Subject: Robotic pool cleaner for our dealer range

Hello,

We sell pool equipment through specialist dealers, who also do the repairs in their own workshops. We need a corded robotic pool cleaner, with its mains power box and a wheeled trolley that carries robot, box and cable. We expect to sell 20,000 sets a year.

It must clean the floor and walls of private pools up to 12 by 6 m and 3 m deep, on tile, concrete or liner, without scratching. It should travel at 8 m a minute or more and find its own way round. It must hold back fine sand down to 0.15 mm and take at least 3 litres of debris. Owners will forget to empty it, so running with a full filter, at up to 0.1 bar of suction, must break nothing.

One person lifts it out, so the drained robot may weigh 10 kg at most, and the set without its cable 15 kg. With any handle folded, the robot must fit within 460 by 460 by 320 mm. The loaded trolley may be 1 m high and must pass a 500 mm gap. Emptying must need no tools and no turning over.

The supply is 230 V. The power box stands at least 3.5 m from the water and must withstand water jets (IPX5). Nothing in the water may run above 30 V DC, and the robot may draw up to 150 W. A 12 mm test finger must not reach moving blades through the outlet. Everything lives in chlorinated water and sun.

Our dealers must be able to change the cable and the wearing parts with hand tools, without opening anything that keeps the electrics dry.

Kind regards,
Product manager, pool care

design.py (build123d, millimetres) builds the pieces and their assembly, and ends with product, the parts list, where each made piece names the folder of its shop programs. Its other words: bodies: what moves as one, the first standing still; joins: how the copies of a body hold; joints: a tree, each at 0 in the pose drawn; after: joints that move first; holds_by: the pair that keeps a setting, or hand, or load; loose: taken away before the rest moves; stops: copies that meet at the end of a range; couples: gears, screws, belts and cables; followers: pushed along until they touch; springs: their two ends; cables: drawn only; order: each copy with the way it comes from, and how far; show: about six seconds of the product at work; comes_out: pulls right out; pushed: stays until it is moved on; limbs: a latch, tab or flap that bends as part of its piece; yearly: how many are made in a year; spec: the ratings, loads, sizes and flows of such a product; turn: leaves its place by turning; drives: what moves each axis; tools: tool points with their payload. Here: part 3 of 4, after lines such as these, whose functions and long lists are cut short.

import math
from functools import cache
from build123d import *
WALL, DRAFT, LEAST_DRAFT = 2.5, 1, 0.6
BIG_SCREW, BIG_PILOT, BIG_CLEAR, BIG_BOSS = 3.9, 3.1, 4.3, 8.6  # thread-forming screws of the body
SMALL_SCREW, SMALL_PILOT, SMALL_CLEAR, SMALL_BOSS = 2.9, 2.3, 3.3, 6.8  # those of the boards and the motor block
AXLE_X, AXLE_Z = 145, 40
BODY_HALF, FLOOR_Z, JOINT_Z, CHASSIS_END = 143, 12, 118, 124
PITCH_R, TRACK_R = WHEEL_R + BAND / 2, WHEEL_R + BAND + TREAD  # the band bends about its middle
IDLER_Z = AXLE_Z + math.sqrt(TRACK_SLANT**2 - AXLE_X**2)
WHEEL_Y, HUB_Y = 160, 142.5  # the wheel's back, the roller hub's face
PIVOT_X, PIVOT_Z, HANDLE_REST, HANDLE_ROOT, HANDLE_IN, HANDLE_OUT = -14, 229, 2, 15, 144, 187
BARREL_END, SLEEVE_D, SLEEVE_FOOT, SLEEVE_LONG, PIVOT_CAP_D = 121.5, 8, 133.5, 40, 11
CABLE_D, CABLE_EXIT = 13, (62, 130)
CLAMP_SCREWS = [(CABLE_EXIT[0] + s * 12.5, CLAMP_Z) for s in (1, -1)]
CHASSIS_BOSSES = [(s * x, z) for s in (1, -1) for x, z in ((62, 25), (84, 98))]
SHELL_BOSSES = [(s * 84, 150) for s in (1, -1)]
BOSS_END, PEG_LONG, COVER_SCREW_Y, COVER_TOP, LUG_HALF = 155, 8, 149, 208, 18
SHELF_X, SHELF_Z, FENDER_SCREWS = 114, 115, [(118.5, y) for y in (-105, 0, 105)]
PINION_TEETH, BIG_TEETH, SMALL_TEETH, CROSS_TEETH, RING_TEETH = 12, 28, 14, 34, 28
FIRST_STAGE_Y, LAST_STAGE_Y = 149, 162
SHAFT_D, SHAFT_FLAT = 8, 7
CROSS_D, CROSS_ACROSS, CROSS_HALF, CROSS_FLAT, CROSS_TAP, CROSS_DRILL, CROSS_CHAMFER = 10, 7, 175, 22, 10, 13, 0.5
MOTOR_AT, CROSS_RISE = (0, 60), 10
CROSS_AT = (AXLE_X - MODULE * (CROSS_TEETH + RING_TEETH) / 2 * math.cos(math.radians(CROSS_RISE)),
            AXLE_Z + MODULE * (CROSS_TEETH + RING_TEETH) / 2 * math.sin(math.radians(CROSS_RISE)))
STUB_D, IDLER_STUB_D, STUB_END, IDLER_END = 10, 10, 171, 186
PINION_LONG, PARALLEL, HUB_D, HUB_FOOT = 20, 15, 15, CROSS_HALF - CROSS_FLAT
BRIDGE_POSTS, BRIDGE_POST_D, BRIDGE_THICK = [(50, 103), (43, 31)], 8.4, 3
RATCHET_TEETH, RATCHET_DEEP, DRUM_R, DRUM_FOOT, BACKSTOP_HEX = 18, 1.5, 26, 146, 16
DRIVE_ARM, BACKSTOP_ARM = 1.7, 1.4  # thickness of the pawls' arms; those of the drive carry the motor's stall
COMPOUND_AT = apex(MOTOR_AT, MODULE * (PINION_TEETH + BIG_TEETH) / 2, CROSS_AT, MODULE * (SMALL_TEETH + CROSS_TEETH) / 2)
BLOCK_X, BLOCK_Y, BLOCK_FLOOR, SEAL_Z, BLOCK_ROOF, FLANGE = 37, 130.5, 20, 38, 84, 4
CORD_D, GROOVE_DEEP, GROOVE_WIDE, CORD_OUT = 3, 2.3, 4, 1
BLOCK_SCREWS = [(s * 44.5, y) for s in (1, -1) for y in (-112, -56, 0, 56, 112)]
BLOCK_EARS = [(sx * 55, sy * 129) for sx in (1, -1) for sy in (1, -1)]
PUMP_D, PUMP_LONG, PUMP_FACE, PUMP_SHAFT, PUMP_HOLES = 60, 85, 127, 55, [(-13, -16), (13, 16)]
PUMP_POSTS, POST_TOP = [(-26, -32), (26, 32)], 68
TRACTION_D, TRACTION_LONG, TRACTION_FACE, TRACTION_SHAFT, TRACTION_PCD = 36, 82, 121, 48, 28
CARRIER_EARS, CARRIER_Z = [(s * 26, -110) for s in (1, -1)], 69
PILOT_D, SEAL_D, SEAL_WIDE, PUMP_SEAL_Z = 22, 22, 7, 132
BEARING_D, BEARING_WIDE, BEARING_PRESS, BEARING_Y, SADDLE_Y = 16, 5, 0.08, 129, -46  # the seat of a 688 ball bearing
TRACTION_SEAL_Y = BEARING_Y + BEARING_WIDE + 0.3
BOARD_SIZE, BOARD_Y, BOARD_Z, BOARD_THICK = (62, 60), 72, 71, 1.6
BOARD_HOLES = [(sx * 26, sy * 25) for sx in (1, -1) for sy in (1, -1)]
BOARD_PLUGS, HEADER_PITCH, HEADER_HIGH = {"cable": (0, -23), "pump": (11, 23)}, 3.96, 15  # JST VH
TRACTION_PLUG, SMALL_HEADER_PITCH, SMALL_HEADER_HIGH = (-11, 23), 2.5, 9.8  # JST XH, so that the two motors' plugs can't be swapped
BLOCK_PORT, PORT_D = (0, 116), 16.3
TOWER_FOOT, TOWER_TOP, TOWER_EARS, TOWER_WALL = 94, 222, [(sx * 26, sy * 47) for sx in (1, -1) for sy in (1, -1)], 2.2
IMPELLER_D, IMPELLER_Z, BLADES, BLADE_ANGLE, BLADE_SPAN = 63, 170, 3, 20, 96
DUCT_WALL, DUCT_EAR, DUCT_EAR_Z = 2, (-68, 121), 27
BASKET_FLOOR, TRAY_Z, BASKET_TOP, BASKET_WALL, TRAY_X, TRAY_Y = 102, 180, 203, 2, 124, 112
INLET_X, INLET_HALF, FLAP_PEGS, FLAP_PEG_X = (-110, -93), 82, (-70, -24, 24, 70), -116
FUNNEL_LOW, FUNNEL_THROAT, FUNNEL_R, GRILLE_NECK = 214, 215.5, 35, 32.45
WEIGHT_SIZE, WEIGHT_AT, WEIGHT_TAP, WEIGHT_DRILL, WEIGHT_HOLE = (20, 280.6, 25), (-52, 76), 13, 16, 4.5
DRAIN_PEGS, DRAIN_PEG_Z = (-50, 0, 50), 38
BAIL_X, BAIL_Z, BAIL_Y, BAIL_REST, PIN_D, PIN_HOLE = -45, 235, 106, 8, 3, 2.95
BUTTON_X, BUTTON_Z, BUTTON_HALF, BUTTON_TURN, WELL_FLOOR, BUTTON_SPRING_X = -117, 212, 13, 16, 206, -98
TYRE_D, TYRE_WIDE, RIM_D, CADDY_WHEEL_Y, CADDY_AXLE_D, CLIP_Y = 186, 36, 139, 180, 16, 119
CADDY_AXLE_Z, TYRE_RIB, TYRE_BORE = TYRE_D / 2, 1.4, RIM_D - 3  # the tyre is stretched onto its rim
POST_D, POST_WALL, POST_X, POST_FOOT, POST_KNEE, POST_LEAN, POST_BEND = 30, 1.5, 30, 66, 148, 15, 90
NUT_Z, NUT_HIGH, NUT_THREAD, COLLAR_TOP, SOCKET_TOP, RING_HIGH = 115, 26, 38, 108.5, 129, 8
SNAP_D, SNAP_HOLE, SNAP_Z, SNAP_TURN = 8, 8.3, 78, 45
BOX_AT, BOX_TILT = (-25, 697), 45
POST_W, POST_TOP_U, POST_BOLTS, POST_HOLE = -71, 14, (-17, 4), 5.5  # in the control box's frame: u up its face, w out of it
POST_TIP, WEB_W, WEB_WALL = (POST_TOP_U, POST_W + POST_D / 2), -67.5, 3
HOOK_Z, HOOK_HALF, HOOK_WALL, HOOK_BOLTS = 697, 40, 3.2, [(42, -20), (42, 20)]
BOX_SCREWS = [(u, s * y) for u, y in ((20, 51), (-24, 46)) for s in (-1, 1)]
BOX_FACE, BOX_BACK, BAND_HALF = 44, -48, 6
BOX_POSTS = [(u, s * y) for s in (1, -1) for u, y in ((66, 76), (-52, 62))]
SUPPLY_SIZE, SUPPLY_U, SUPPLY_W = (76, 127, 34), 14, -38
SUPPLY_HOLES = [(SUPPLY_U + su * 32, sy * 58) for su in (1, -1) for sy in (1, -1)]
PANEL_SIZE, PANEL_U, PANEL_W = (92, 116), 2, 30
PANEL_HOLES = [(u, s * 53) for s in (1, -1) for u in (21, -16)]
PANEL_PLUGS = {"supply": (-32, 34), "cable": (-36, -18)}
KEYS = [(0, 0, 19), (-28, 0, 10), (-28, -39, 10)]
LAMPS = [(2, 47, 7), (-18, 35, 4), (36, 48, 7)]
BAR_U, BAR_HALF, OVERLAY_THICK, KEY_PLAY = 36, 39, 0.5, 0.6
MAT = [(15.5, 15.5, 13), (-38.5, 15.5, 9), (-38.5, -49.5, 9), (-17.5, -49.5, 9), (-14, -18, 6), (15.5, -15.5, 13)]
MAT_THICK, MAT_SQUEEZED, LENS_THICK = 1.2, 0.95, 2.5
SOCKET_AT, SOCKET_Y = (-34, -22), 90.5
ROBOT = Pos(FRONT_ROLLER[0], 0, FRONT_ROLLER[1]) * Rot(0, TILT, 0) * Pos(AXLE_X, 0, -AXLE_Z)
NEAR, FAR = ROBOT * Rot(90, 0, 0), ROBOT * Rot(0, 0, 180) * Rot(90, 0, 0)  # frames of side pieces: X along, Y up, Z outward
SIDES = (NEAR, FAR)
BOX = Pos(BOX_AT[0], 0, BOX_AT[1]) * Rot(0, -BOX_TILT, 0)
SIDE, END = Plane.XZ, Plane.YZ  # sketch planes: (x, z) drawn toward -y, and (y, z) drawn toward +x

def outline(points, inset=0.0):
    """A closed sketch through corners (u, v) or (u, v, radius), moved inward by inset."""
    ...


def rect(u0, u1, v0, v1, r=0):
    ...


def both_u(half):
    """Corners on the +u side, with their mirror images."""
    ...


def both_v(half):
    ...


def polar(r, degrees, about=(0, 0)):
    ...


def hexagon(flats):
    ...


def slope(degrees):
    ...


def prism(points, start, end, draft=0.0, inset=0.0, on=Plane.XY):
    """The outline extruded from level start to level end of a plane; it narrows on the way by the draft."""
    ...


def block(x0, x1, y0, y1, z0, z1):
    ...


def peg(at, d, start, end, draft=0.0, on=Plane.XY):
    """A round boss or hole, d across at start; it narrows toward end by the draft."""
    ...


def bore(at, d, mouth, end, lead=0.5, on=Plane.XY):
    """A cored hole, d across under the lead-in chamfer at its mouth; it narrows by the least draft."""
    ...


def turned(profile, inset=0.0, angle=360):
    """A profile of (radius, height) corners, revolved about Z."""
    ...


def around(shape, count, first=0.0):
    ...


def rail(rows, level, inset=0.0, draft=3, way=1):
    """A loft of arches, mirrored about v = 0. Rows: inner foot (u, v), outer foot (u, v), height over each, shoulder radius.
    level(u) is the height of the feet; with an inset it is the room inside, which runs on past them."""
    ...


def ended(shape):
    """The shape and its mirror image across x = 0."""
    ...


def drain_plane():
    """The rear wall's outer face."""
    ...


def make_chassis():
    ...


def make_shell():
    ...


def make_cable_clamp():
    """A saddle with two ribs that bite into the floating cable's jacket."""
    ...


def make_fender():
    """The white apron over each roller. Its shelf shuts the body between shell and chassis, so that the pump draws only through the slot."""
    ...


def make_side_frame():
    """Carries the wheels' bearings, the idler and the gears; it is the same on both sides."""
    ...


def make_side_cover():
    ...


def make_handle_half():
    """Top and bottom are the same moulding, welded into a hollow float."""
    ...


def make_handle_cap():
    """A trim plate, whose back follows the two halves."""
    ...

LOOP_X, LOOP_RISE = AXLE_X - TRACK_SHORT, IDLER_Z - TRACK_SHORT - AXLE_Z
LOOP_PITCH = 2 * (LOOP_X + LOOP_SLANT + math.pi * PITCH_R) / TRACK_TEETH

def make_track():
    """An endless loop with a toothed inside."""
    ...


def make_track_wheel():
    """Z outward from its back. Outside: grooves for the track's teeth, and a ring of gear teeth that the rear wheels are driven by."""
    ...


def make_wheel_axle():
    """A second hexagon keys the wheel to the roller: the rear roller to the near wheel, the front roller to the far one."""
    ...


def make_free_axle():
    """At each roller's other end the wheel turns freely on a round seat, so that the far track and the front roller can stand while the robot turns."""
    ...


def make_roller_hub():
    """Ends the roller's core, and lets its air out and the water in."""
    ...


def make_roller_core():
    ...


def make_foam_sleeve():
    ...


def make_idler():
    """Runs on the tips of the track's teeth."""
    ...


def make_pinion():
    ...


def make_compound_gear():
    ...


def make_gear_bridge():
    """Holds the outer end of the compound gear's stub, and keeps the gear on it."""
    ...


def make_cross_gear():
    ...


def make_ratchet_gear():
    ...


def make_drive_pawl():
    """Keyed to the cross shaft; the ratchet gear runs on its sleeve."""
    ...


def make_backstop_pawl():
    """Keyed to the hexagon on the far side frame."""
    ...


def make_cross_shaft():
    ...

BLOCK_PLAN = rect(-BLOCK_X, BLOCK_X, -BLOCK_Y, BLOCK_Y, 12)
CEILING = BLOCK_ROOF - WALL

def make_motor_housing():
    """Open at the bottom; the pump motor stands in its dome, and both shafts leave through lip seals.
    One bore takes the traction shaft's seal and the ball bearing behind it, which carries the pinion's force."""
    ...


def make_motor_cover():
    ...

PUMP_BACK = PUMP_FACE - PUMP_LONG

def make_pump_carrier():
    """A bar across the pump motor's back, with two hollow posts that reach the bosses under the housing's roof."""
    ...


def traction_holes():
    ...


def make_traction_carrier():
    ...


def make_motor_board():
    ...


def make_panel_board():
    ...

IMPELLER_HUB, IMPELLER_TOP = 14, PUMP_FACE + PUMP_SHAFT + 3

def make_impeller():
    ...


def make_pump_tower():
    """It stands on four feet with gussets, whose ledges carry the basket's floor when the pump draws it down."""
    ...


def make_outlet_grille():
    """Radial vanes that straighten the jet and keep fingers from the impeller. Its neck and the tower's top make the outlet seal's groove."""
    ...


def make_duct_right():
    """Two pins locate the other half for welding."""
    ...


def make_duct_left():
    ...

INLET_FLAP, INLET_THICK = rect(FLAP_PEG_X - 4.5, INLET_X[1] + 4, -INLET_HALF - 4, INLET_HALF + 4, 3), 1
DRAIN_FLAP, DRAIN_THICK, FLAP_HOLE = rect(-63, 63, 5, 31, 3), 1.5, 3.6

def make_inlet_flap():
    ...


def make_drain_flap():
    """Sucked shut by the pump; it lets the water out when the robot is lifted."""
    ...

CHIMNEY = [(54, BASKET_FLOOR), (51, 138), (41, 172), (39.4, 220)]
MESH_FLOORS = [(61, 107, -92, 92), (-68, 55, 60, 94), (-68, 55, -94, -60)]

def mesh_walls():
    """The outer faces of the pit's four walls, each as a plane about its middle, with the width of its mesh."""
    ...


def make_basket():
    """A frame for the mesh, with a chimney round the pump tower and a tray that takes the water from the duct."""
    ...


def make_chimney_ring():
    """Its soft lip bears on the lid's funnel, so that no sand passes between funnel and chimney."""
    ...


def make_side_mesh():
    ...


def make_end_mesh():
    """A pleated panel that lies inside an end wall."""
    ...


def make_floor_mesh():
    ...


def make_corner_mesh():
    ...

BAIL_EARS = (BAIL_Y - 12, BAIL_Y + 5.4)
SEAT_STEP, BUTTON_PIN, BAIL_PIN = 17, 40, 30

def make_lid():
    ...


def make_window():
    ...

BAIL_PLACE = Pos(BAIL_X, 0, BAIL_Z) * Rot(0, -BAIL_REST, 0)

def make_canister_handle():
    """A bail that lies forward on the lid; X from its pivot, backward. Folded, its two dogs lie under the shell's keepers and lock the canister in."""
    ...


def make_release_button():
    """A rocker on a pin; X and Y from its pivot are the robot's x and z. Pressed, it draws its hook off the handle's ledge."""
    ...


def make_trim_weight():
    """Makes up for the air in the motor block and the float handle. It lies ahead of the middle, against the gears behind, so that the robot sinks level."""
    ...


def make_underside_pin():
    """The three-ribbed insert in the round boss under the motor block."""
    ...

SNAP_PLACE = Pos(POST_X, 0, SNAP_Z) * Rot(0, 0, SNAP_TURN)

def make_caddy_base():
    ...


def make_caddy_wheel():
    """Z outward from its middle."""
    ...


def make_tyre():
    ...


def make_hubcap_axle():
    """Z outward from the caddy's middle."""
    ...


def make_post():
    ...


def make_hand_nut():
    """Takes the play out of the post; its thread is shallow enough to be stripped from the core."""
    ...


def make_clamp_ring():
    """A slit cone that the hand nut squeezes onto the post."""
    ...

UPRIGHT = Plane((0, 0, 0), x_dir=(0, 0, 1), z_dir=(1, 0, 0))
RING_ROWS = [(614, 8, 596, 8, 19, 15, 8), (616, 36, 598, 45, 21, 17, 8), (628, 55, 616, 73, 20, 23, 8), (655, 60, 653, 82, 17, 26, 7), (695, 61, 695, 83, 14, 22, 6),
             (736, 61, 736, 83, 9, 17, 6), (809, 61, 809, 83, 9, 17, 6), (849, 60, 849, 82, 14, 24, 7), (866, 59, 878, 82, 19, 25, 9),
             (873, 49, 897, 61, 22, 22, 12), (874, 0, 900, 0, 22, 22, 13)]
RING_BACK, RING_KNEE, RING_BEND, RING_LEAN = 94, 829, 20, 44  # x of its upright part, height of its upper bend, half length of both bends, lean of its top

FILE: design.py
def ring_level(z):
    """The seam between the handle's halves: its x at that height."""
    def ramp(d):
        return max(d, 0) if abs(d) >= RING_BEND else (d + RING_BEND) ** 2 / (4 * RING_BEND)

    low = (BOX * Pos(0, 0, POST_W)).position
    knee = low.Z + (RING_BACK - low.X) * slope(BOX_TILT)
    return RING_BACK - ramp(knee - z) / slope(BOX_TILT) - ramp(z - RING_KNEE) * slope(RING_LEAN)


def ring_body(way, inset):
    """The front (-1) or back (1) half as a solid: the front stands highest at its outer edge, the back at its inner."""
    rows = [(*r[:4], *(r[4:6] if way < 0 else r[5:3:-1]), r[6]) for r in RING_ROWS]
    return UPRIGHT * rail(rows, ring_level, inset, 3, way)


def collar(way, d, end):
    """Half of the sleeve round the post, from the ring's lower edge up to end."""
    return BOX * (peg((0, POST_W), d, -85, end, on=END) & block(-100, 100, -30, 30, POST_W, POST_W - way * 30))


WEB = both_v([(-52, 30), (-34, 59.5), (-15, 62), (78, 62.2)])


def under_draw(u, w, lift=0.0):
    """All that lies under a point of the box's frame, up to a level face with draft."""
    x, _, z = (BOX * Pos(u, 0, w)).position
    return prism([(x - 150, 500), (x + 150, 500), (x + 150, z + lift + 5), (x - 150, z + lift - 5)], -90, 90, on=SIDE)


def make_handle_front():
    """With the web that the control box and the hook are bolted to, and the trough for the post."""
    with BuildPart() as front:
        add(ring_body(-1, 0))
        add([BOX * prism(WEB, WEB_W - WEB_WALL, WEB_W) & under_draw(74, WEB_W), collar(-1, POST_D + 6, POST_TOP_U + 25) & under_draw(*POST_TIP, 3.3)])
        add(ring_body(-1, WALL), mode=Mode.SUBTRACT)
        add(BOX * peg((0, POST_W), POST_D + 0.2, -100, POST_TOP_U + 40, on=END) & under_draw(*POST_TIP, 0.3), mode=Mode.SUBTRACT)
        add(BOX * block(POST_TOP_U, 60, -25, 25, POST_W - 1, WEB_W - WEB_WALL), mode=Mode.SUBTRACT)  # the hook's seat
        for u, y, w in [*[(u, 0, POST_W + POST_D / 2 + 3) for u in POST_BOLTS], *[(*at, WEB_W) for at in HOOK_BOLTS + BOX_SCREWS]]:  # slots along the draw
            x, _, z = (BOX * Pos(u, y, w - WEB_WALL / 2)).position
            add(prism(rect(y - 2.7, y + 2.7, z - 3.1, z + 3.1, 2), x - 8, x + 8, on=END), mode=Mode.SUBTRACT)
    return front.part


def make_handle_back():
    with BuildPart() as back:
        add(ring_body(1, 0))
        add(collar(1, POST_D + 6, -27))
        add(ring_body(1, WALL), mode=Mode.SUBTRACT)
        add(BOX * peg((0, POST_W), POST_D + 0.2, -100, 0, on=END), mode=Mode.SUBTRACT)
    return back.part


def hook_root():
    """The foot and the head of the hook's root, on the back of the web."""
    foot = (BOX * Pos(22, 0, WEB_W - WEB_WALL)).position
    return (foot.X, foot.Z), (foot.X + (HOOK_Z - foot.Z) / slope(BOX_TILT), HOOK_Z)


def hook_body(inset):
    foot, head = hook_root()
    side = [(foot[0] - 20, foot[1] - 20), (*head, 9), (230, HOOK_Z), (230, foot[1] - 20)]
    with BuildPart() as body:
        add(prism(side, -50, 50, inset=inset, on=SIDE) & prism(rect(-20, 260, -HOOK_HALF, HOOK_HALF), foot[1] - 25, HOOK_Z + 1, 1.5, inset - 0.6))
        fillet([e for e in body.edges() if abs(e.center().Y) > 30 and e.center().Z > foot[1] - 12 and e.center().X < 222], 6 - inset)
    return body.part


def under_hook():
    low = hook_root()[0][1]
    return prism([(0, low), (150, low - 1, 30), (188, HOOK_Z - 4), (187.8, HOOK_Z + 5), (250, HOOK_Z + 5), (250, 600), (0, 600)], -60, 60, on=SIDE)


PADDLE_BACK = [(193.5, HOOK_Z - HOOK_WALL, 5), (208, 750)]


def make_cable_hook():
    with BuildPart() as hook:
        add(hook_body(0))
        add([hook_body(HOOK_WALL), under_hook()], mode=Mode.SUBTRACT)
        paddle = prism([(184, HOOK_Z - HOOK_WALL), *PADDLE_BACK, (204.7, 750), (191, HOOK_Z, 2), (184, HOOK_Z)], -50, 50, on=SIDE)
        add(paddle & prism(both_u([(HOOK_HALF - 3, 680), (HOOK_HALF - 5.5, 747, 17)]), 170, 220, on=END))
        for u, y in HOOK_BOLTS:
            spot = (BOX * Pos(u, y, WEB_W - WEB_WALL - HOOK_WALL / 2)).position
            add(prism(rect(spot.X - 3.2, spot.X + 3.2, y - 2.7, y + 2.7, 2), spot.Z - 9, spot.Z + 9), mode=Mode.SUBTRACT)
    return hook.part


# ---------------------------------------------------------------- Control box: X up its face, Z out of it
BOX_PLAN = both_v([(97, 0, 500), (93, 106, 40), (-8, 108, 200), (-82, 84, 48), (-90, 0, 190)])
FACE_PLAN = both_v([(62, 0, 900), (60, 80, 8), (-8, 81, 120), (-54, 66, 28), (-60, 0, 170)])
BACK_PLAN = both_v([(86, 0, 500), (83, 94, 30), (-8, 95, 200), (-68, 74, 40), (-75, 0, 190)])
OVERLAY = both_v([(47, 0), (47, 16), (51, 19), (52, 72, 3), (-8, 72, 110), (-46, 59, 24), (-49, 30), (-42, 22, 3), (-42, 0)])
BAR = both_v([(BAR_U + 3.5, BAR_HALF, 1), (BAR_U - 1, BAR_HALF - 6, 6), (BAR_U - 4.5, 0, 140)])


def box_loft(levels, inset, dome=0.0):
    """Levels: (height, share of the way from the band's outline to the other, that outline). Where it flattens to a dome, the inset goes into the height."""
    def section(w, share, plan):
        return (Plane.XY.offset(w) * outline([[p + (q - p) * share for p, q in zip(a, b)] for a, b in zip(BOX_PLAN, plan)], inset * (1 - share * dome))).outer_wire()

    return Solid.make_loft([section(*level) for level in levels])


@cache
def lid_body(inset):
    top = BOX_FACE - inset
    return box_loft([(3 - inset, 0, FACE_PLAN), (18, 0.07, FACE_PLAN), (30 - inset / 2, 0.3, FACE_PLAN), (38.5 - inset, 0.64, FACE_PLAN), (top, 1, FACE_PLAN)], inset, 0.7)


def pan_body(inset):
    with BuildPart() as pan:
        add(box_loft([(inset - 3, 0, BACK_PLAN), (-26, 0.35, BACK_PLAN), (BOX_BACK + inset, 1, BACK_PLAN)], inset))
        fillet(pan.faces().sort_by(Axis.Z)[0].edges(), 8 - inset)
    return pan.part


def make_box_front():
    shield = both_v([(-59, 17, 3), (-79, 12, 6), (-82, 0, 20)])
    with BuildPart() as front:
        add(lid_body(0))
        add(prism(shield, 15, 50, 2, -0.8) & lid_body(-0.9))
        add([lid_body(WALL + 0.3), prism(shield, 15, 50, 2, 0.8) & lid_body(1.7)], mode=Mode.SUBTRACT)
        add(prism(both_v([(78, 35, 2), (71, 30, 3)]), 50, 20, 2) - lid_body(1.3), mode=Mode.SUBTRACT)  # finger groove
        add(prism(both_v([(110, 76), (53, 72)]), 50, 20, 2) - lid_body(0.5), mode=Mode.SUBTRACT)  # the sunk band that runs on from the panel
        add(prism(OVERLAY, BOX_FACE - 0.3, BOX_FACE + 1, inset=-0.2), mode=Mode.SUBTRACT)
        # Bosses for the closing screws and the panel board
        add([peg(at, BIG_BOSS - 1, 3, BOX_FACE, -LEAST_DRAFT) & lid_body(1.4) for at in BOX_POSTS])
        add([peg(at, SMALL_BOSS - 0.6, PANEL_W + BOARD_THICK, BOX_FACE - 1.5, -LEAST_DRAFT) for at in PANEL_HOLES])
        add([*[bore(at, BIG_PILOT, 3, 38) for at in BOX_POSTS], *[bore(at, SMALL_PILOT, PANEL_W + BOARD_THICK, BOX_FACE - 2.5) for at in PANEL_HOLES]], mode=Mode.SUBTRACT)
        add([*[peg((u, y), d + KEY_PLAY, BOX_FACE - 5, BOX_FACE + 1) for u, y, d in KEYS], *[peg((u, y), d, BOX_FACE - 5, BOX_FACE + 1) for u, y, d in LAMPS],
             prism(BAR, BOX_FACE - 5, BOX_FACE + 1)], mode=Mode.SUBTRACT)
    return front.part


SOCKET_PORT = Pos(SOCKET_AT[0], -SOCKET_Y, SOCKET_AT[1]) * Rot(90 + DRAFT, 0, 0)
MAINS_PORT = Pos(SOCKET_AT[0], SOCKET_Y, SOCKET_AT[1]) * Rot(0, 0, 180) * Rot(90 + DRAFT, 0, 0)
PORT_HOLES = ((1, PORT_D), (-1, 12.3))


def port_niches(grown):
    """A flat niche in each side wall of the back shell, for the socket and the gland."""
    return [port * prism(both_u([(16.5, -45), (15, 15, 14)]), -grown, 30, inset=-grown) for port in (SOCKET_PORT, MAINS_PORT)]


def make_box_back():
    with BuildPart() as back:
        add(pan_body(0))
        add([*port_niches(0), pan_body(WALL) - port_niches(WALL)], mode=Mode.SUBTRACT)
        add([peg(SOCKET_AT, d, s * (SOCKET_Y - 6), s * (SOCKET_Y + 1), on=SIDE) for s, d in PORT_HOLES], mode=Mode.SUBTRACT)
        # Wells for the closing screws, and bosses for the supply and the caddy's screws
        floor = BOX_BACK + WALL
        add([peg(at, 12.6, 3, floor - 1, -DRAFT) & (pan_body(1.2) + block(-100, 100, -100, 100, -5, 3)) for at in BOX_POSTS])
        add([peg(at, SMALL_BOSS, floor - 1, SUPPLY_W, LEAST_DRAFT) for at in SUPPLY_HOLES])
        add([Pos(*at) * turned([(0, WEB_W), (4, WEB_W), (4.25, BOX_BACK + 1), (0, BOX_BACK + 1)]) for at in BOX_SCREWS])
        add([*[peg(at, 8.4, 0.5, BOX_BACK - 1, -DRAFT) for at in BOX_POSTS], *[peg(at, BIG_CLEAR, 0, 4) for at in BOX_POSTS],
             *[bore(at, SMALL_PILOT, SUPPLY_W, BOX_BACK + 1.5) for at in SUPPLY_HOLES], *[bore(at, BIG_PILOT, WEB_W, BOX_BACK) for at in BOX_SCREWS]], mode=Mode.SUBTRACT)
    return back.part


def make_box_band():
    """Soft bumper round the joint; its inner web is the gasket between the shells."""
    with BuildPart() as band:
        for way in (1, -1):
            add(prism(BOX_PLAN, 0, way * (BAND_HALF + 1), 6, -2.4))
            add(prism(BOX_PLAN, way * 3.5, way * (BAND_HALF + 2), 3, 0), mode=Mode.SUBTRACT)
        add(prism(BOX_PLAN, -10, 10, inset=3.6), mode=Mode.SUBTRACT)
    return band.part


def make_overlay():
    with BuildPart() as overlay:
        add(prism(OVERLAY, 0, OVERLAY_THICK))
        add([*[peg((u, y), d + KEY_PLAY, 0, 1) for u, y, d in KEYS + LAMPS], prism(BAR, 0, 1)], mode=Mode.SUBTRACT)
    return overlay.part


KEY_GAP = 0.5
SWITCH_TOP = PANEL_W + BOARD_THICK + 5

def make_keypad():
    """One silicone mat with the three keys, which the lamp window squeezes against the inside of the face."""
    under = BOX_FACE - WALL - 0.3
    with BuildPart() as keypad:
        add(prism(MAT, under - MAT_THICK, under))
        for u, y, d in KEYS:
            add(Pos(u, y) * turned([(0, SWITCH_TOP + KEY_GAP), (2.2, SWITCH_TOP + KEY_GAP), (2.6, under - 1), (d / 2, under - 0.5), (d / 2 - 0.2, BOX_FACE + 1.2, 1), (0, BOX_FACE + 1.6)]))
    return keypad.part


def make_lamp_window():
    """Smoked lens for the bar of LEDs and the three single lamps; welded in, it also holds and seals the keypad."""
    under = BOX_FACE - WALL - 0.3
    with BuildPart() as lens:
        add(prism([(43, -43, 3), (43, 54, 3), (29, 54, 2), (27, 47, 2), (14, 47, 2), (9, 54, 2), (-6, 54, 3), (-9, 46, 2), (-24, 42, 3), (-41, 20, 10),
                   (-41, -52, 10), (-23, -52, 2), (-13, -43, 4)], under - LENS_THICK, under))
        add([prism(MAT, under - MAT_SQUEEZED, under, inset=-0.2), *[peg((u, y), d + 6.5, under - LENS_THICK, under) for u, y, d in KEYS]], mode=Mode.SUBTRACT)
        add([prism(BAR, under, BOX_FACE + 0.3, inset=0.1), *[peg((u, y), d - 0.2, under, BOX_FACE + 0.3) for u, y, d in LAMPS]])
    return lens.part


# ---------------------------------------------------------------- Bought parts
def pan_screw(d, long, head_d, head_high, point):
    with BuildPart() as screw:
        tip = [(0, -long), (d * 0.1, -long), (d / 2, d * 0.8 - long)] if point else [(0, -long), (d / 2 - 0.3, -long), (d / 2, 0.3 - long)]
        add(turned([*tip, (d / 2, 0), (head_d / 2, 0), (head_d / 2, head_high, head_high * 0.45), (0, head_high)]))
        add(around(block(-d * 0.45, d * 0.45, -d * 0.11, d * 0.11, head_high * 0.4, head_high), 4)[:2], mode=Mode.SUBTRACT)
    return screw.part


def tapping_screw(d, long):
    return pan_screw(d, long, 1.9 * d, 0.83 * d, True)


def ring(outer, inner, high):
    with BuildPart() as part:
        with BuildSketch():
            Circle(outer / 2)
            Circle(inner / 2, mode=Mode.SUBTRACT)
        extrude(amount=high)
    return part.part


def nut(flats, d, high):
    with BuildPart() as part:
        add(prism(hexagon(flats), 0, high))
        add(peg((0, 0), d, 0, high), mode=Mode.SUBTRACT)
    return part.part


def make_lock_nut():
    with BuildPart() as part:
        add(prism(hexagon(8), 0, 4.7) & turned([(0, 0), (4, 0), (4.7, 0.55), (4.7, 4.15), (4, 4.7), (0, 4.7)]))
        add(turned([(0, 4.7), (3.75, 4.7), (3.75, 5.65), (3.2, 6.2), (0, 6.2)]))
        add(peg((0, 0), 5, 0, 7), mode=Mode.SUBTRACT)
    return part.part


def dowel(long):
    with BuildPart() as pin:
        Cylinder(PIN_D / 2, long, align=(Align.CENTER, Align.CENTER, Align.MIN))
        chamfer(pin.edges().filter_by(GeomType.CIRCLE), 0.3)
    return pin.part


def make_pivot_cap():
    with BuildPart() as cap:
        add(turned([(4.53, 0), (PIVOT_CAP_D / 2, 0), (PIVOT_CAP_D / 2, 4.3, 1), (0, 4.3), (0, 3.5), (4.53, 3.5)]))
    return cap.part


def make_snap_button():
    """A bent leaf with a button on each leg; Z along the tube."""
    wide, thick, flat, long = 10, 0.6, SNAP_D / 2 + 2, 48
    seat = math.sqrt((POST_D - 2 * POST_WALL) ** 2 - wide**2) / 2 - 0.05  # the leaf's edges bear on the tube's bore
    leaf = both_u([(seat, -flat), (seat, flat, 2), (2.7, long - flat, 2)])
    with BuildPart() as button:
        add(prism(leaf, -wide / 2, wide / 2, on=SIDE))
        add(prism(both_u([(seat - thick, -flat - 1), (seat - thick, flat - 0.1, 1.4), (2.2, long - flat - thick, 1.4)]), -wide, wide, on=SIDE), mode=Mode.SUBTRACT)
        add(ended(Rot(0, 90, 0) * turned([(0, seat), (SNAP_D / 2, seat), (SNAP_D / 2, POST_D / 2 + 4, 2), (0, POST_D / 2 + 4)])))
    return button.part


def make_e_clip():
    with BuildPart() as clip:
        add(ring(23, 12, 1.3))
        add(prism(both_v([(0, 5.1), (4, 5.1), (13, 9)]), 0, 1.3), mode=Mode.SUBTRACT)
    return clip.part


def make_traction_motor():
    with BuildPart() as motor:
        add(turned([(0, -TRACTION_LONG), (TRACTION_D / 2 - 0.1, -TRACTION_LONG, 1), (TRACTION_D / 2 - 0.1, -30), (TRACTION_D / 2, -30), (TRACTION_D / 2, 0),
                    (PILOT_D / 2, 0), (PILOT_D / 2, 2.5), (0, 2.5)]))
        add([block(x - 1.5, x + 1.5, -0.4, 0.4, -TRACTION_LONG, -TRACTION_LONG - 5) for x in (-12, 12)])  # terminals
        add([peg((0, 0), SHAFT_D + 0.1, 3, -20), *[peg(polar(TRACTION_PCD / 2, 45 + 90 * k), 3, 0, -7) for k in range(4)]], mode=Mode.SUBTRACT)
    return motor.part


def motor_shaft(long, flat):
    with BuildPart() as shaft:
        add(turned([(0, -19.9), (SHAFT_D / 2, -19.9), (SHAFT_D / 2, long - 0.5), (SHAFT_D / 2 - 0.5, long), (0, long)]))
        add([block(SHAFT_FLAT - SHAFT_D / 2, 5, -5, 5, long - flat, long), peg((0, 0), 4, long, long - 10)], mode=Mode.SUBTRACT)
    return shaft.part


PUMP_TAGS = [(-19, 8), (-12, 17)]


def make_pump_motor():
    with BuildPart() as motor:
        r = PUMP_D / 2
        add(turned([(0, -PUMP_LONG), (r, -PUMP_LONG, 1.5), (r, 0, 1.5), (PILOT_D / 2, 0), (PILOT_D / 2, 2.5), (0, 2.5)]))
        add([block(x - 2.4, x + 2.4, y - 0.4, y + 0.4, -PUMP_LONG, -PUMP_LONG - 5) for x, y in PUMP_TAGS])  # terminals
        add([peg((0, 0), SHAFT_D + 0.1, 3, -20), *[peg(at, 4, -PUMP_LONG, 8 - PUMP_LONG) for at in PUMP_HOLES]], mode=Mode.SUBTRACT)
    return motor.part


def shaft_seal(outer):
    """Z from its dry side to the water; the section's radii are given in shares of the way from shaft to bore."""
    section = [(0.93, 0), (1, 0.7), (1, SEAL_WIDE - 0.7), (0.93, SEAL_WIDE), (0.7, SEAL_WIDE), (0.7, 2), (0.3, 2), (0.35, 6.2), (0.23, 6.6), (0, 5), (0.2, 2), (0.22, 0)]
    with BuildPart() as seal:
        add(turned([(SHAFT_D / 2 + share * (outer - SHAFT_D) / 2, z) for share, z in section]))
    return seal.part


def make_o_ring():
    with BuildPart() as cord:
        path = outline(BLOCK_PLAN, -CORD_OUT).outer_wire()
        with BuildSketch(Plane(path @ 0, z_dir=path % 0)):
            Circle(CORD_D / 2)
        sweep(path=path)
    return cord.part


def make_outlet_seal():
    with BuildPart() as cord:
        Torus(GRILLE_NECK + CORD_D / 2, CORD_D / 2)
    return cord.part


def make_push_washer():
    with BuildPart() as washer:
        add(turned([(1.95, 0.75), (3, 0), (4.75, 0), (4.75, 0.25), (3.1, 0.25), (1.95, 1)]))
    return washer.part


def gland(thread, flats, cable, high):
    with BuildPart() as body:
        add([peg((0, 0), thread, -9, 0), prism(hexagon(flats), 0, 3.5), peg((0, 0), thread, 3.5, 6), prism(hexagon(flats), 6, high - 7),
             turned([(0, high - 7), (flats / 2, high - 7), (flats / 2 - 1, high, 4), (0, high)])])
        add(peg((0, 0), cable, -9, high), mode=Mode.SUBTRACT)
    return body.part


def make_strain_relief():
    with BuildPart() as bush:
        add(turned([(CABLE_D / 2, -12), (7.1, -12), (7.55, -11), (7.55, 0), (9.3, 0), (9.3, 4), (7.6, 18), (CABLE_D / 2, 18)]))
    return bush.part


def header(ways):
    """A keyed and latching board connector, with its plug in."""
    half = HEADER_PITCH * ways / 2
    with BuildPart() as body:
        add([block(-half, half, -4.2, 4.2, 0, 3.2), block(0.3 - half, half - 0.3, -3.4, 3.4, 3.2, HEADER_HIGH), block(-2, 2, 3.4, 5, 5, 13)])
        add([peg((HEADER_PITCH * (k + 0.5) - half, 0), 1.6, 0, -3.7) for k in range(ways)])
    return body.part


def small_header():
    """A shrouded two-way board connector, with its plug in."""
    with BuildPart() as body:
        add([block(-3.7, 3.7, -3.4, 2.35, 0, 7), block(-2.85, 2.85, -2.6, 1.5, 7, SMALL_HEADER_HIGH)])
        add([peg((s * SMALL_HEADER_PITCH / 2, 0), 0.9, 0, -3.4) for s in (1, -1)])
    return body.part


SUPPLY_TERMINALS = {"in": (-28, 46), "out": (-28, -46)}


def make_power_supply():
    (u, y, high), low = SUPPLY_SIZE, 1.6
    with BuildPart() as supply:
        add([block(-u / 2, u / 2, -y / 2, y / 2, 0, low), block(-14, 20, -17, 17, low, high - 4), block(26, 36, -48, 48, low, high), block(-22, -18, -30, 30, low, high - 2),
             peg((6, 38), 25, low, high - 3), peg((12, -34), 13, low, 24), peg((-4, -34), 13, low, 24), peg((6, -50), 13, low, 20)])
        add([block(a - 4, a + 4, b - 6, b + 6, low, 14) for a, b in SUPPLY_TERMINALS.values()])
        add([peg((a - SUPPLY_U, b), 3.4, 0, low) for a, b in SUPPLY_HOLES], mode=Mode.SUBTRACT)
    return supply.part


def make_box_socket():
    with BuildPart() as socket:
        add(turned([(0, -14), (6, -14), (6, -10), (8, -10), (8, 0), (12.5, 0), (12.5, 3), (9, 3), (9, 12), (0, 12)]))
    return socket.part


def make_cable_plug():
    """An angled plug with a ribbed locking ring; its cable leaves toward -Y."""
    with BuildPart() as plug:
        add(turned([(9, 4), (13.5, 4), (13.5, 18), (11.5, 19), (11.5, 33, 2), (0, 33), (0, 12), (9, 12)]))
        add(around(block(13, 14.4, -1.2, 1.2, 10, 18), 10))
        add(peg((0, 25.5), 15, 8, 17, on=SIDE))
    return plug.part


def make_mains_plug():
    with BuildPart() as plug:
        add(prism(both_u([(13, 0, 2), (17.5, 6.8, 1), (13, 13.6, 2)]), -18, 0, on=SIDE))
        add([prism(both_u([(12, 0, 3), (12, 13.6, 3)]), 0, 18, 6, on=SIDE), *[peg((x, 6.8), 4, -18, -37, on=SIDE) for x in (-9.5, 9.5)]])
    return plug.part


COIL_Y, TORSION_LEG = BAIL_EARS[0] + 3.3, 11


def make_handle_spring():
    """A torsion spring on the pin: one leg stands on the lid, the other is hooked under the handle's arm."""
    with BuildPart() as spring:
        add(peg((0, 0), 5.6, -COIL_Y, -COIL_Y - 4.2, on=SIDE) - peg((0, 0), 4.4, -COIL_Y, -COIL_Y - 5, on=SIDE))
        add([peg((COIL_Y + 3.7, -2.3), 0.6, 0, -TORSION_LEG - 0.4, on=END), peg((-TORSION_LEG, -2.3), 0.58, -COIL_Y - 3.7, -BAIL_Y - 2, on=SIDE),
             Rot(0, 13.5, 0) * peg((COIL_Y + 0.5, -2.48), 0.6, 0, TORSION_LEG, on=END)])
    return spring.part


# ---------------------------------------------------------------- Where things sit
def meshing(angle, at, teeth, other_at, other_teeth):
    """The angle of the other gear at which its teeth fall between these."""
    line = math.degrees(math.atan2(other_at[1] - at[1], other_at[0] - at[0]))
    return line + 180 + 180 / other_teeth - (angle - line) * teeth / other_teeth


GROOVE_TURN = math.degrees((math.ceil(LOOP_X / LOOP_PITCH) * LOOP_PITCH - LOOP_X) / PITCH_R) - 1
# Of the cross shaft's angles at which its gear meshes, the one at which the backstop's pawls lie in their gaps
CROSS_TURN = min((meshing(GROOVE_TURN - 90, (AXLE_X, AXLE_Z), RING_TEETH, CROSS_AT, CROSS_TEETH) + 360 * k / CROSS_TEETH for k in range(CROSS_TEETH)),
                 key=lambda turn: -turn % (360 / RATCHET_TEETH))
COMPOUND_TURN = meshing(CROSS_TURN, CROSS_AT, CROSS_TEETH, COMPOUND_AT, SMALL_TEETH)
PINION_TURN = meshing(COMPOUND_TURN, COMPOUND_AT, BIG_TEETH, MOTOR_AT, PINION_TEETH)
FLIP = Rot(180, 0, 0)
# The four lower wheels: rear near, rear far, front near, front far
CORNERS = [side * Pos(s * AXLE_X, AXLE_Z) * Rot(0, 0, s * GROOVE_TURN - 90) for side, s in ((NEAR, 1), (FAR, -1), (NEAR, -1), (FAR, 1))]
CROSS_ENDS = [NEAR * Pos(*CROSS_AT) * Rot(0, 0, CROSS_TURN) * flip for flip in (Location(), FLIP)]
BACKSTOP = FAR * Pos(-CROSS_AT[0], CROSS_AT[1], BODY_HALF + WALL)
DRIVE_PAWL = CROSS_ENDS[1] * Pos(0, 0, HUB_FOOT)
MOTOR = NEAR * Pos(*MOTOR_AT)
SHAFT_ENDS = [*[end * Pos(0, 0, CROSS_HALF + 0.2) for end in CROSS_ENDS], MOTOR * Pos(0, 0, FIRST_STAGE_Y + PINION_LONG + 0.2)]
HANDLE = ROBOT * Pos(PIVOT_X, 0, PIVOT_Z) * Rot(0, -HANDLE_REST, 0)
HANDLE_SIDES = [HANDLE * Rot(90, 0, 0), HANDLE * Rot(-90, 0, 0)]
CADDY_SIDES = [Pos(0, 0, CADDY_AXLE_Z) * Rot(90, 0, 0) * Rot(0, 0, 85), Pos(0, 0, CADDY_AXLE_Z) * Rot(-90, 0, 0) * Rot(0, 0, -15)]
ENDS = [ROBOT, ROBOT * Rot(0, 0, 180)]
BOARD = ROBOT * Pos(0, BOARD_Y, BOARD_Z) * FLIP
PANEL = BOX * Pos(0, 0, PANEL_W)
SUPPLY = BOX * Pos(SUPPLY_U, 0, SUPPLY_W)
SOCKET, MAINS = BOX * SOCKET_PORT, BOX * MAINS_PORT
MAINS_PLUG = Pos(98, -4, HOOK_Z)
BLOCK_SOCKET = ROBOT * Pos(*BLOCK_PORT, BLOCK_ROOF) * Rot(0, 0, 90)
RELIEF = ROBOT * Pos(*CABLE_EXIT, 226)
WASHER = 1
SPRING_D, SPRING_WIRE, SPRING_LONG = 7.4, 0.7, BUTTON_Z + 14.4 - WELL_FLOOR

if __name__ == "__main__":
    big_13, big_16, small_9, small_13 = tapping_screw(BIG_SCREW, 13), tapping_screw(BIG_SCREW, 16), tapping_screw(SMALL_SCREW, 9.5), tapping_screw(SMALL_SCREW, 13)
    m4_8, m4_10, washer, lock_nut = pan_screw(4, 8, 8, 3.1, False), pan_screw(4, 10, 8, 3.1, False), ring(14, 4.3, WASHER), make_lock_nut()
    frame, cover, track, wheel, axle, hub = make_side_frame(), make_side_cover(), make_track(), make_track_wheel(), make_wheel_axle(), make_roller_hub()
    core, sleeve, idler, free_axle, fender, seal = make_roller_core(), make_foam_sleeve(), make_idler(), make_free_axle(), make_fender(), shaft_seal(SEAL_D)
    half, cap, caddy_wheel, tyre, hubcap = make_handle_half(), make_handle_cap(), make_caddy_wheel(), make_tyre(), make_hubcap_axle()
    assembly = Compound(children=[
        Location() * make_caddy_base(),  # Caddy base-1
        *[side * Pos(0, 0, CADDY_WHEEL_Y) * caddy_wheel for side in CADDY_SIDES],  # Caddy wheel
        *[side * Pos(0, 0, CADDY_WHEEL_Y) * tyre for side in CADDY_SIDES],  # Tyre
        *[side * hubcap for side in CADDY_SIDES],  # Hubcap axle
        *[Pos(0, s * (CLIP_Y + 0.67), CADDY_AXLE_Z) * Rot(0, -90, 0) * Rot(90, 0, 0) * Pos(0, 0, -0.65) * make_e_clip() for s in (-1, 1)],  # Axle clip
        Location() * make_post(),  # Post-1
        SNAP_PLACE * make_snap_button(),  # Snap button-1
        Pos(POST_X, 0, SOCKET_TOP) * make_clamp_ring(),  # Clamp ring-1
        Pos(POST_X, 0, NUT_Z) * make_hand_nut(),  # Hand nut-1
        Location() * make_handle_front(),  # Caddy handle front-1
        Location() * make_handle_back(),  # Caddy handle back-1
        Location() * make_cable_hook(),  # Cable hook-1
        *[BOX * Pos(u, 0, POST_W + POST_D / 2 + 3) * pan_screw(5, 40, 9.5, 3.7, False) for u in POST_BOLTS],  # Post bolt
        *[BOX * Pos(u, 0, POST_W - POST_D / 2) * FLIP * lock_nut for u in POST_BOLTS],  # Post nut
        *[BOX * Pos(*at, WEB_W) * pan_screw(5, 14, 9.5, 3.7, False) for at in HOOK_BOLTS],  # Hook bolt
        *[BOX * Pos(*at, WEB_W - WEB_WALL - HOOK_WALL) * FLIP * lock_nut for at in HOOK_BOLTS],  # Hook nut
        BOX * make_box_front(),  # Box front-1
        BOX * make_box_back(),  # Box back-1
        BOX * make_box_band(),  # Box band-1
        BOX * Pos(0, 0, BOX_FACE - 0.3) * make_overlay(),  # Panel overlay-1
        BOX * make_keypad(),  # Keypad-1
        BOX * make_lamp_window(),  # Lamp window-1
        PANEL * make_panel_board(),  # Panel board-1
        *[PANEL * Pos(*at) * FLIP * small_9 for at in PANEL_HOLES],  # Panel screw
        PANEL * Pos(*PANEL_PLUGS["supply"]) * FLIP * header(2),  # Supply connector-1
        PANEL * Pos(*PANEL_PLUGS["cable"]) * FLIP * header(3),  # Output connector-1
        SUPPLY * make_power_supply(),  # Power supply-1
        *[BOX * Pos(*at, SUPPLY_W + 1.6) * small_9 for at in SUPPLY_HOLES],  # Supply screw
        SOCKET * make_box_socket(),  # Box socket-1
        SOCKET * Pos(0, 0, -WALL) * FLIP * nut(19, 16, 4),  # Socket nut-1
        SOCKET * make_cable_plug(),  # Cable plug-1
        MAINS * gland(12, 15, 6, 21),  # Mains gland-1
        MAINS * Pos(0, 0, -WALL) * FLIP * nut(17, 12, 4.5),  # Mains gland nut-1
        MAINS_PLUG * FLIP * Rot(0, 180, 0) * make_mains_plug(),  # Mains plug-1
        *[BOX * Pos(*at, 0.5) * FLIP * big_16 for at in BOX_POSTS],  # Box screw
        *[BOX * Pos(*at, WEB_W - WEB_WALL) * FLIP * big_13 for at in BOX_SCREWS],  # Cradle screw
        ROBOT * make_chassis(),  # Chassis-1
        ROBOT * Pos(0, 0, FLOOR_Z) * make_underside_pin(),  # Underside pin-1
        ROBOT * Pos(0, 0, FLOOR_Z + WALL) * ring(15, 3.2, WASHER),  # Pin washer-1
        ROBOT * Pos(0, 0, FLOOR_Z + WALL + WASHER) * small_9,  # Pin screw-1
        ROBOT * drain_plane().location * make_drain_flap(),  # Drain flap-1
        *[ROBOT * drain_plane().location * Pos(y, DRAIN_PEG_Z - FLOOR_Z + 0.1, DRAIN_THICK) * make_push_washer() for y in DRAIN_PEGS],  # Push washer
        ROBOT * Pos(WEIGHT_AT[0], 0, WEIGHT_AT[1]) * make_trim_weight(),  # Trim weight-1
        *[side * Pos(s * WEIGHT_AT[0], WEIGHT_AT[1], BODY_HALF + WALL) * pan_screw(4, 16, 8, 3.1, False) for side, s in ((NEAR, 1), (FAR, -1))],  # Weight screw
        ROBOT * make_duct_right(),  # Duct right-1
        ROBOT * make_duct_left(),  # Duct left-1
        *[ROBOT * Pos(DUCT_EAR[0], s * DUCT_EAR[1], DUCT_EAR_Z + WALL) * big_13 for s in (1, -1)],  # Duct screw
        ROBOT * make_motor_housing(),  # Motor housing-1
        ROBOT * make_motor_cover(),  # Motor cover-1
        ROBOT * Pos(0, 0, SEAL_Z - GROOVE_DEEP + CORD_D / 2) * make_o_ring(),  # O-ring-1
        *[ROBOT * Pos(*at, SEAL_Z - FLANGE - 0.3) * FLIP * small_13 for at in BLOCK_SCREWS],  # Flange screw
        *[ROBOT * Pos(*at, SEAL_Z + 3) * big_16 for at in BLOCK_EARS],  # Block screw
        *[ROBOT * Pos(0, 0, PUMP_SEAL_Z + k * SEAL_WIDE) * seal for k in range(2)],  # Shaft seal
        MOTOR * Pos(0, 0, BEARING_Y) * ring(BEARING_D, 10.7, BEARING_WIDE),  # Bearing outer ring-1
        MOTOR * Pos(0, 0, BEARING_Y) * ring(10.6, SHAFT_D, BEARING_WIDE),  # Bearing inner ring-1
        MOTOR * Pos(0, 0, TRACTION_SEAL_Y) * shaft_seal(BEARING_D),  # Traction seal-1
        ROBOT * Pos(0, 0, PUMP_FACE) * make_pump_motor(),  # Pump motor-1
        ROBOT * Pos(0, 0, PUMP_FACE) * motor_shaft(PUMP_SHAFT, PUMP_FACE + PUMP_SHAFT - IMPELLER_Z),  # Pump shaft-1
        ROBOT * make_pump_carrier(),  # Pump carrier-1
        *[ROBOT * Pos(*at, PUMP_BACK - 3) * FLIP * m4_10 for at in PUMP_HOLES],  # Pump screw
        *[ROBOT * Pos(*at, POST_TOP - WALL) * FLIP * small_13 for at in PUMP_POSTS],  # Carrier screw
        MOTOR * Pos(0, 0, TRACTION_FACE) * make_traction_motor(),  # Traction motor-1
        MOTOR * Pos(0, 0, TRACTION_FACE) * Rot(0, 0, PINION_TURN) * motor_shaft(TRACTION_SHAFT, TRACTION_FACE + TRACTION_SHAFT - FIRST_STAGE_Y),  # Traction shaft-1
        ROBOT * make_traction_carrier(),  # Traction carrier-1
        *[NEAR * Pos(*at, TRACTION_FACE + 3) * pan_screw(3, 8, 5.6, 2.4, False) for at in traction_holes()],  # Traction screw
        *[ROBOT * Pos(*at, CARRIER_Z - 3) * FLIP * small_13 for at in CARRIER_EARS],  # Carrier screw
        BOARD * make_motor_board(),  # Motor board-1
        *[BOARD * Pos(*at, BOARD_THICK) * small_9 for at in BOARD_HOLES],  # Board screw
        BOARD * Pos(*BOARD_PLUGS["cable"], BOARD_THICK) * header(3),  # Cable connector-1
        BOARD * Pos(*TRACTION_PLUG, BOARD_THICK) * small_header(),  # Traction connector-1
        BOARD * Pos(*BOARD_PLUGS["pump"], BOARD_THICK) * header(2),  # Pump connector-1
        BLOCK_SOCKET * make_box_socket(),  # Block socket-1
        ROBOT * Pos(*BLOCK_PORT, CEILING) * FLIP * nut(19, 16, 4),  # Socket nut-2
        BLOCK_SOCKET * make_cable_plug(),  # Block plug-1
        ROBOT * make_impeller(),  # Impeller-1
        ROBOT * Pos(0, 0, IMPELLER_TOP) * m4_10,  # Impeller screw-1
        ROBOT * make_pump_tower(),  # Pump tower-1
        ROBOT * make_outlet_grille(),  # Outlet grille-1
        ROBOT * Pos(0, 0, TOWER_TOP - GROOVE_WIDE / 2) * make_outlet_seal(),  # Outlet seal-1
        *[ROBOT * Pos(*at, TOWER_FOOT + WALL) * small_9 for at in TOWER_EARS],  # Tower screw
        *[end * fender for end in ENDS],  # Apron
        *[end * Pos(*at, JOINT_Z - 0.38) * big_13 for end in ENDS for at in FENDER_SCREWS],  # Apron screw
        ROBOT * make_shell(),  # Shell-1
        RELIEF * make_strain_relief(),  # Strain relief-1
        ROBOT * make_cable_clamp(),  # Cable clamp-1
        *[FAR * Pos(-x, z, BODY_HALF) * big_16 for x, z in CLAMP_SCREWS],  # Clamp screw
        *[side * frame for side in SIDES],  # Side frame
        *[side * Pos(*at, BOSS_END + WALL) * big_13 for side in SIDES for at in CHASSIS_BOSSES + SHELL_BOSSES],  # Frame screw
        MOTOR * Pos(0, 0, FIRST_STAGE_Y) * Rot(0, 0, PINION_TURN) * make_pinion(),  # Pinion-1
        NEAR * Pos(*COMPOUND_AT, FIRST_STAGE_Y) * Rot(0, 0, COMPOUND_TURN) * make_compound_gear(),  # Compound gear-1
        CROSS_ENDS[0] * make_cross_shaft(),  # Cross shaft-1
        CROSS_ENDS[0] * Pos(0, 0, LAST_STAGE_Y) * make_cross_gear(),  # Cross gear-1
        BACKSTOP * make_backstop_pawl(),  # Backstop pawl-1
        DRIVE_PAWL * make_drive_pawl(),  # Drive pawl-1
        CROSS_ENDS[1] * Pos(0, 0, LAST_STAGE_Y) * make_ratchet_gear(),  # Ratchet gear-1
        *[SHAFT_ENDS[k] * washer for k in (0, 2)],  # Gear washer
        SHAFT_ENDS[1] * ring(20, 4.3, WASHER),  # Ratchet washer-1
        *[end * Pos(0, 0, WASHER) * m4_8 for end in SHAFT_ENDS],  # Gear screw
        NEAR * make_gear_bridge(),  # Gear bridge-1
        *[NEAR * Pos(*at, STUB_END + BRIDGE_THICK) * big_16 for at in BRIDGE_POSTS],  # Bridge screw
        *[side * Pos(0, IDLER_Z) * idler for side in SIDES],  # Idler
        *[side * Pos(0, IDLER_Z, IDLER_END) * washer for side in SIDES],  # Stub washer
        *[side * Pos(0, IDLER_Z, IDLER_END + WASHER) * big_13 for side in SIDES],  # Stub screw
        *[corner * core for corner in CORNERS[::2]],  # Roller core
        *[corner * sleeve for corner in CORNERS[::2]],  # Foam sleeve
        *[corner * Pos(0, 0, HUB_Y) * hub for corner in CORNERS],  # Roller hub
        *[corner * Pos(0, 0, WHEEL_Y) * wheel for corner in CORNERS],  # Track wheel
        *[corner * Pos(0, 0, WHEEL_Y) * axle for corner in CORNERS[::3]],  # Wheel axle
        *[corner * Pos(0, 0, WHEEL_Y) * free_axle for corner in CORNERS[1:3]],  # Free axle
        *[side * track for side in SIDES],  # Track
        *[side * cover for side in SIDES],  # Side cover
        *[ROBOT * Pos(0, s * COVER_SCREW_Y, COVER_TOP) * big_13 for s in (-1, 1)],  # Cover screw
        *[HANDLE * flip * half for flip in (Location(), FLIP)],  # Float handle half
        *[side * cap for side in HANDLE_SIDES],  # Float handle cap
        *[side * Pos(0, 0, SLEEVE_FOOT) * ring(SLEEVE_D, 5.2, SLEEVE_LONG) for side in HANDLE_SIDES],  # Pivot sleeve
        *[side * Pos(0, 0, SLEEVE_FOOT + SLEEVE_LONG) * tapping_screw(4.8, 50) for side in HANDLE_SIDES],  # Pivot screw
        *[side * Pos(0, 0, SLEEVE_FOOT + SLEEVE_LONG + 0.5) * make_pivot_cap() for side in HANDLE_SIDES],  # Pivot cap
        ROBOT * make_basket(),  # Basket-1
        ROBOT * Pos(0, 0, CHIMNEY[-1][1] - 0.5) * make_chimney_ring(),  # Chimney ring-1
        *[ROBOT * place * Pos(0, 0, -BASKET_WALL) * FLIP * make_end_mesh() for place, _ in mesh_walls()[:2]],  # End mesh
        *[ROBOT * place * make_side_mesh() for place, _ in mesh_walls()[2:]],  # Side mesh
        *[ROBOT * Pos((x0 + x1) / 2, (y0 + y1) / 2, BASKET_FLOOR) * FLIP * make_floor_mesh() for x0, x1, y0, y1 in MESH_FLOORS[:1]],  # Floor mesh
        *[ROBOT * Pos((x0 + x1) / 2, (y0 + y1) / 2, BASKET_FLOOR) * FLIP * make_corner_mesh() for x0, x1, y0, y1 in MESH_FLOORS[1:]],  # Corner mesh
        ROBOT * Pos(0, 0, TRAY_Z + BASKET_WALL) * make_inlet_flap(),  # Inlet flap-1
        *[ROBOT * Pos(FLAP_PEG_X, y, TRAY_Z + BASKET_WALL + INLET_THICK) * make_push_washer() for y in FLAP_PEGS],  # Push washer
        ROBOT * make_lid(),  # Lid-1
        ROBOT * make_window(),  # Window-1
        ROBOT * BAIL_PLACE * make_canister_handle(),  # Canister handle-1
        *[ROBOT * Pos(BAIL_X, s * BAIL_EARS[0], BAIL_Z) * Rot(-90 * s, 0, 0) * dowel(BAIL_PIN) for s in (1, -1)],  # Handle pin
        ROBOT * BAIL_PLACE * make_handle_spring(),  # Handle spring-1
        NEAR * Pos(BUTTON_X, BUTTON_Z) * make_release_button(),  # Release button-1
        NEAR * Pos(BUTTON_X, BUTTON_Z, -BUTTON_PIN / 2) * dowel(BUTTON_PIN),  # Button pin-1
        ROBOT * Pos(BUTTON_SPRING_X, 0, WELL_FLOOR) * ring(SPRING_D, SPRING_D - 2 * SPRING_WIRE, SPRING_LONG),  # Button spring-1
    ])


# ---------------------------------------------------------------- The product
def spot(frame, x=0, y=0, z=0):
    return [round(v, 3) for v in (frame * Pos(x, y, z)).position]


def way(frame, x=0, y=0, z=0):
    return [round(v, 5) for v in ((frame * Pos(x, y, z)).position - frame.position).normalized()]


def box(x0, x1, y0, y1, z0, z1):
    return [[pick(x0, x1), pick(y0, y1), pick(z0, z1)] for pick in (min, max)]


def copies(name, *numbers):
    return [f"{name}-{n}" for n in numbers]

def first(name, count):
    return copies(name, *range(1, count + 1))


def made(folder, material, finish, **more):
    return {"folder": folder, "material": material, "finish": finish, **more}


def unit(name, material, finish, grams, **more):
    return {"bought": name, "material": material, "finish": finish, "grams": grams, **more}


def stainless(name):
    return {"bought": name, "material": "stainless steel 316", "finish": "stainless steel"}


def thread(male, d, pitch, start, end):
    return {"male": male, "d": d, "pitch": pitch, "from": list(start), "to": list(end)}


def put(names, source=None, travel=40, **more):
    return {"put": [names] if isinstance(names, str) else names, **({"from": source, "travel": travel} if source else {}), **more}


def each_side(name, travel, near=(1,), far=(2,)):
    return [put(copies(name, *near), LEFT, travel), put(copies(name, *far), RIGHT, travel)]


def lead(body, frame, d, finish, *points):
    """A cable within one body; points are (x, y, z, and its heading there)."""
    return {"d": d, "finish": finish, "through": [[body, spot(frame, *p[:3]), way(frame, *p[3:])] for p in points]}


def travel(near, far):
    """How far each track has gone forward, in teeth of the ratchet."""
    tooth = 360 / RATCHET_TEETH
    return {"rear roller": near * tooth * CROSS_TEETH / RING_TEETH, "ratchet gear": -far * tooth}


def coil():
    """The floating cable's turns on the hook: four side by side, in three layers."""
    # 14 of its 18 m are drawn
    points = []
    for turn in range(13):
        layer, column = divmod(max(turn - 1, 0), 4)
        column = 3 - column if layer == 1 else column
        top, bottom, half = HOOK_Z + 7.5 + 13.4 * layer, 381 - 19 * layer - 2 * (column % 2), 149 + 13.4 * layer
        for angle in range(315 if turn == 0 else 0, 91 if turn == 12 else 360, 45):
            s, c = math.sin(math.radians(angle)), math.cos(math.radians(angle))
            x, z = 84 + 13.4 * column + 40 * c, (top + bottom) / 2 + (top - bottom) / 2 * c
            for y in (14 - half * s,) if angle else (HOOK_HALF - 10, 10 - HOOK_HALF):  # it lies flat across the hook
                points.append(["caddy", [x, y, z], [-40 * s, -half * c, -(top - bottom) / 2 * s]])
    return points


UP, DOWN, LEFT, RIGHT = [0, 0, 1], [0, 0, -1], [0, -1, 0], [0, 1, 0]
TOP, UNDER, AHEAD, ASTERN = way(ROBOT, z=1), way(ROBOT, z=-1), way(ROBOT, x=-1), way(ROBOT, x=1)
FACE, BACK, DOWN_FACE = way(BOX, z=1), way(BOX, z=-1), way(BOX, x=-1)
BLACK, WHITE, GREY, PALE = "#1c1c1e plastic", "#f1f1f5 plastic", "#a0a29e plastic", "#e6e2d6 plastic"
PUMP = "brushed DC motor 60 x 85 mm, 30 V, 110 W, 2800 rpm, 0.27 N m, two ball bearings, 8 mm stainless shaft"
TRACTION = "planetary gear motor 36 mm, 27:1, 30 V, 25 W, 200 rpm, 0.9 N m, 8 mm stainless shaft"
MESH = "filter mesh panel, 100 micron woven PP"
GEAR_RATIO = BIG_TEETH / PINION_TEETH * RING_TEETH / SMALL_TEETH
BAIL_OPEN, HANDLE_SWING, SET_DOWN, SWING_AT = 90, 184.8, 150, [619, 0, 928]
TAB_TURN, PAWL_TURN, LIFTED = 4.5, 5, {"release button": BUTTON_TURN, "canister handle": BAIL_OPEN, "canister": 150}
PAWLS = [(f"{name.lower()} {k}", f"{name}-1", place, thick, s)
         for name, place, thick in (("Drive pawl", DRIVE_PAWL, DRIVE_ARM), ("Backstop pawl", BACKSTOP, BACKSTOP_ARM)) for k, s in ((1, 1), (2, -1))]
PLUG_Z, SMALL_PLUG_Z = [BOARD_Z - BOARD_THICK - high for high in (HEADER_HIGH, SMALL_HEADER_HIGH)]
PORT_Y, CABLE_Y, MOTORS_Y = BLOCK_PORT[1], BOARD_Y - BOARD_PLUGS["cable"][1], BOARD_Y - BOARD_PLUGS["pump"][1]
CORES = ((-4, "red plastic"), (0, "blue plastic"), (4, "black plastic"))
PAIR = ((-2, "red plastic"), (2, "black plastic"))
SUPPLY_IN, SUPPLY_OUT = [(SUPPLY_U + u, y, SUPPLY_W + 14) for u, y in SUPPLY_TERMINALS.values()]

product = {
    "name": "Robotic pool cleaner with caddy and control box",
    "yearly": 20000,
    "pieces": {
        "Caddy base": made("caddy_base", "PP", BLACK),
        "Caddy wheel": made("caddy_wheel", "PP", "#2c2c2e plastic"),
        "Tyre": made("tyre", "rubber EPDM", "#8b8e9b rubber"),
        "Hubcap axle": made("hubcap_axle", "acetal (POM)", "#55565e plastic"),
        "Axle clip": stainless("DIN6799 12"),
        "Post": made("post", "mild steel S235", "#9d9d99 paint"),
        "Snap button": unit("tube snap button 8 mm, double, for 30 mm tube, stainless", "stainless spring steel 301", "stainless steel", 9, flexible=True),
        "Hand nut": made("hand_nut", "PP", BLACK),
        "Clamp ring": made("clamp_ring", "acetal (POM)", BLACK, flexible=True),
        "Caddy handle front": made("handle_front", "PP-GF30", BLACK),
        "Caddy handle back": made("handle_back", "PP-GF30", BLACK),
        "Cable hook": made("cable_hook", "PP-GF30", BLACK),
        "Post bolt": stainless("ISO7045 M5x40"), "Post nut": stainless("ISO7040 M5"), "Hook bolt": stainless("ISO7045 M5x14"), "Hook nut": stainless("ISO7040 M5"),
        "Box front": made("box_front", "PC-ABS V0", "#f7f6f1 plastic"),
        "Box back": made("box_back", "PC-ABS V0", "#f7f6f1 plastic"),
        "Box band": made("box_band", "TPE", "#353333 rubber"),
        "Panel overlay": made("overlay", "PET", "#c9c9cc plastic"),
        "Keypad": made("keypad", "silicone", "#ececec rubber"),
        "Lamp window": made("lamp_window", "PC", "#1d1a1a plastic"),
        "Panel board": made("panel_board", "FR4", "green plastic"),
        "Power supply": unit("open frame power supply 230 V to 30 V, 5 A, 150 W, class II, with fuse, 127 x 76", "FR4", "#35603f plastic", 420),
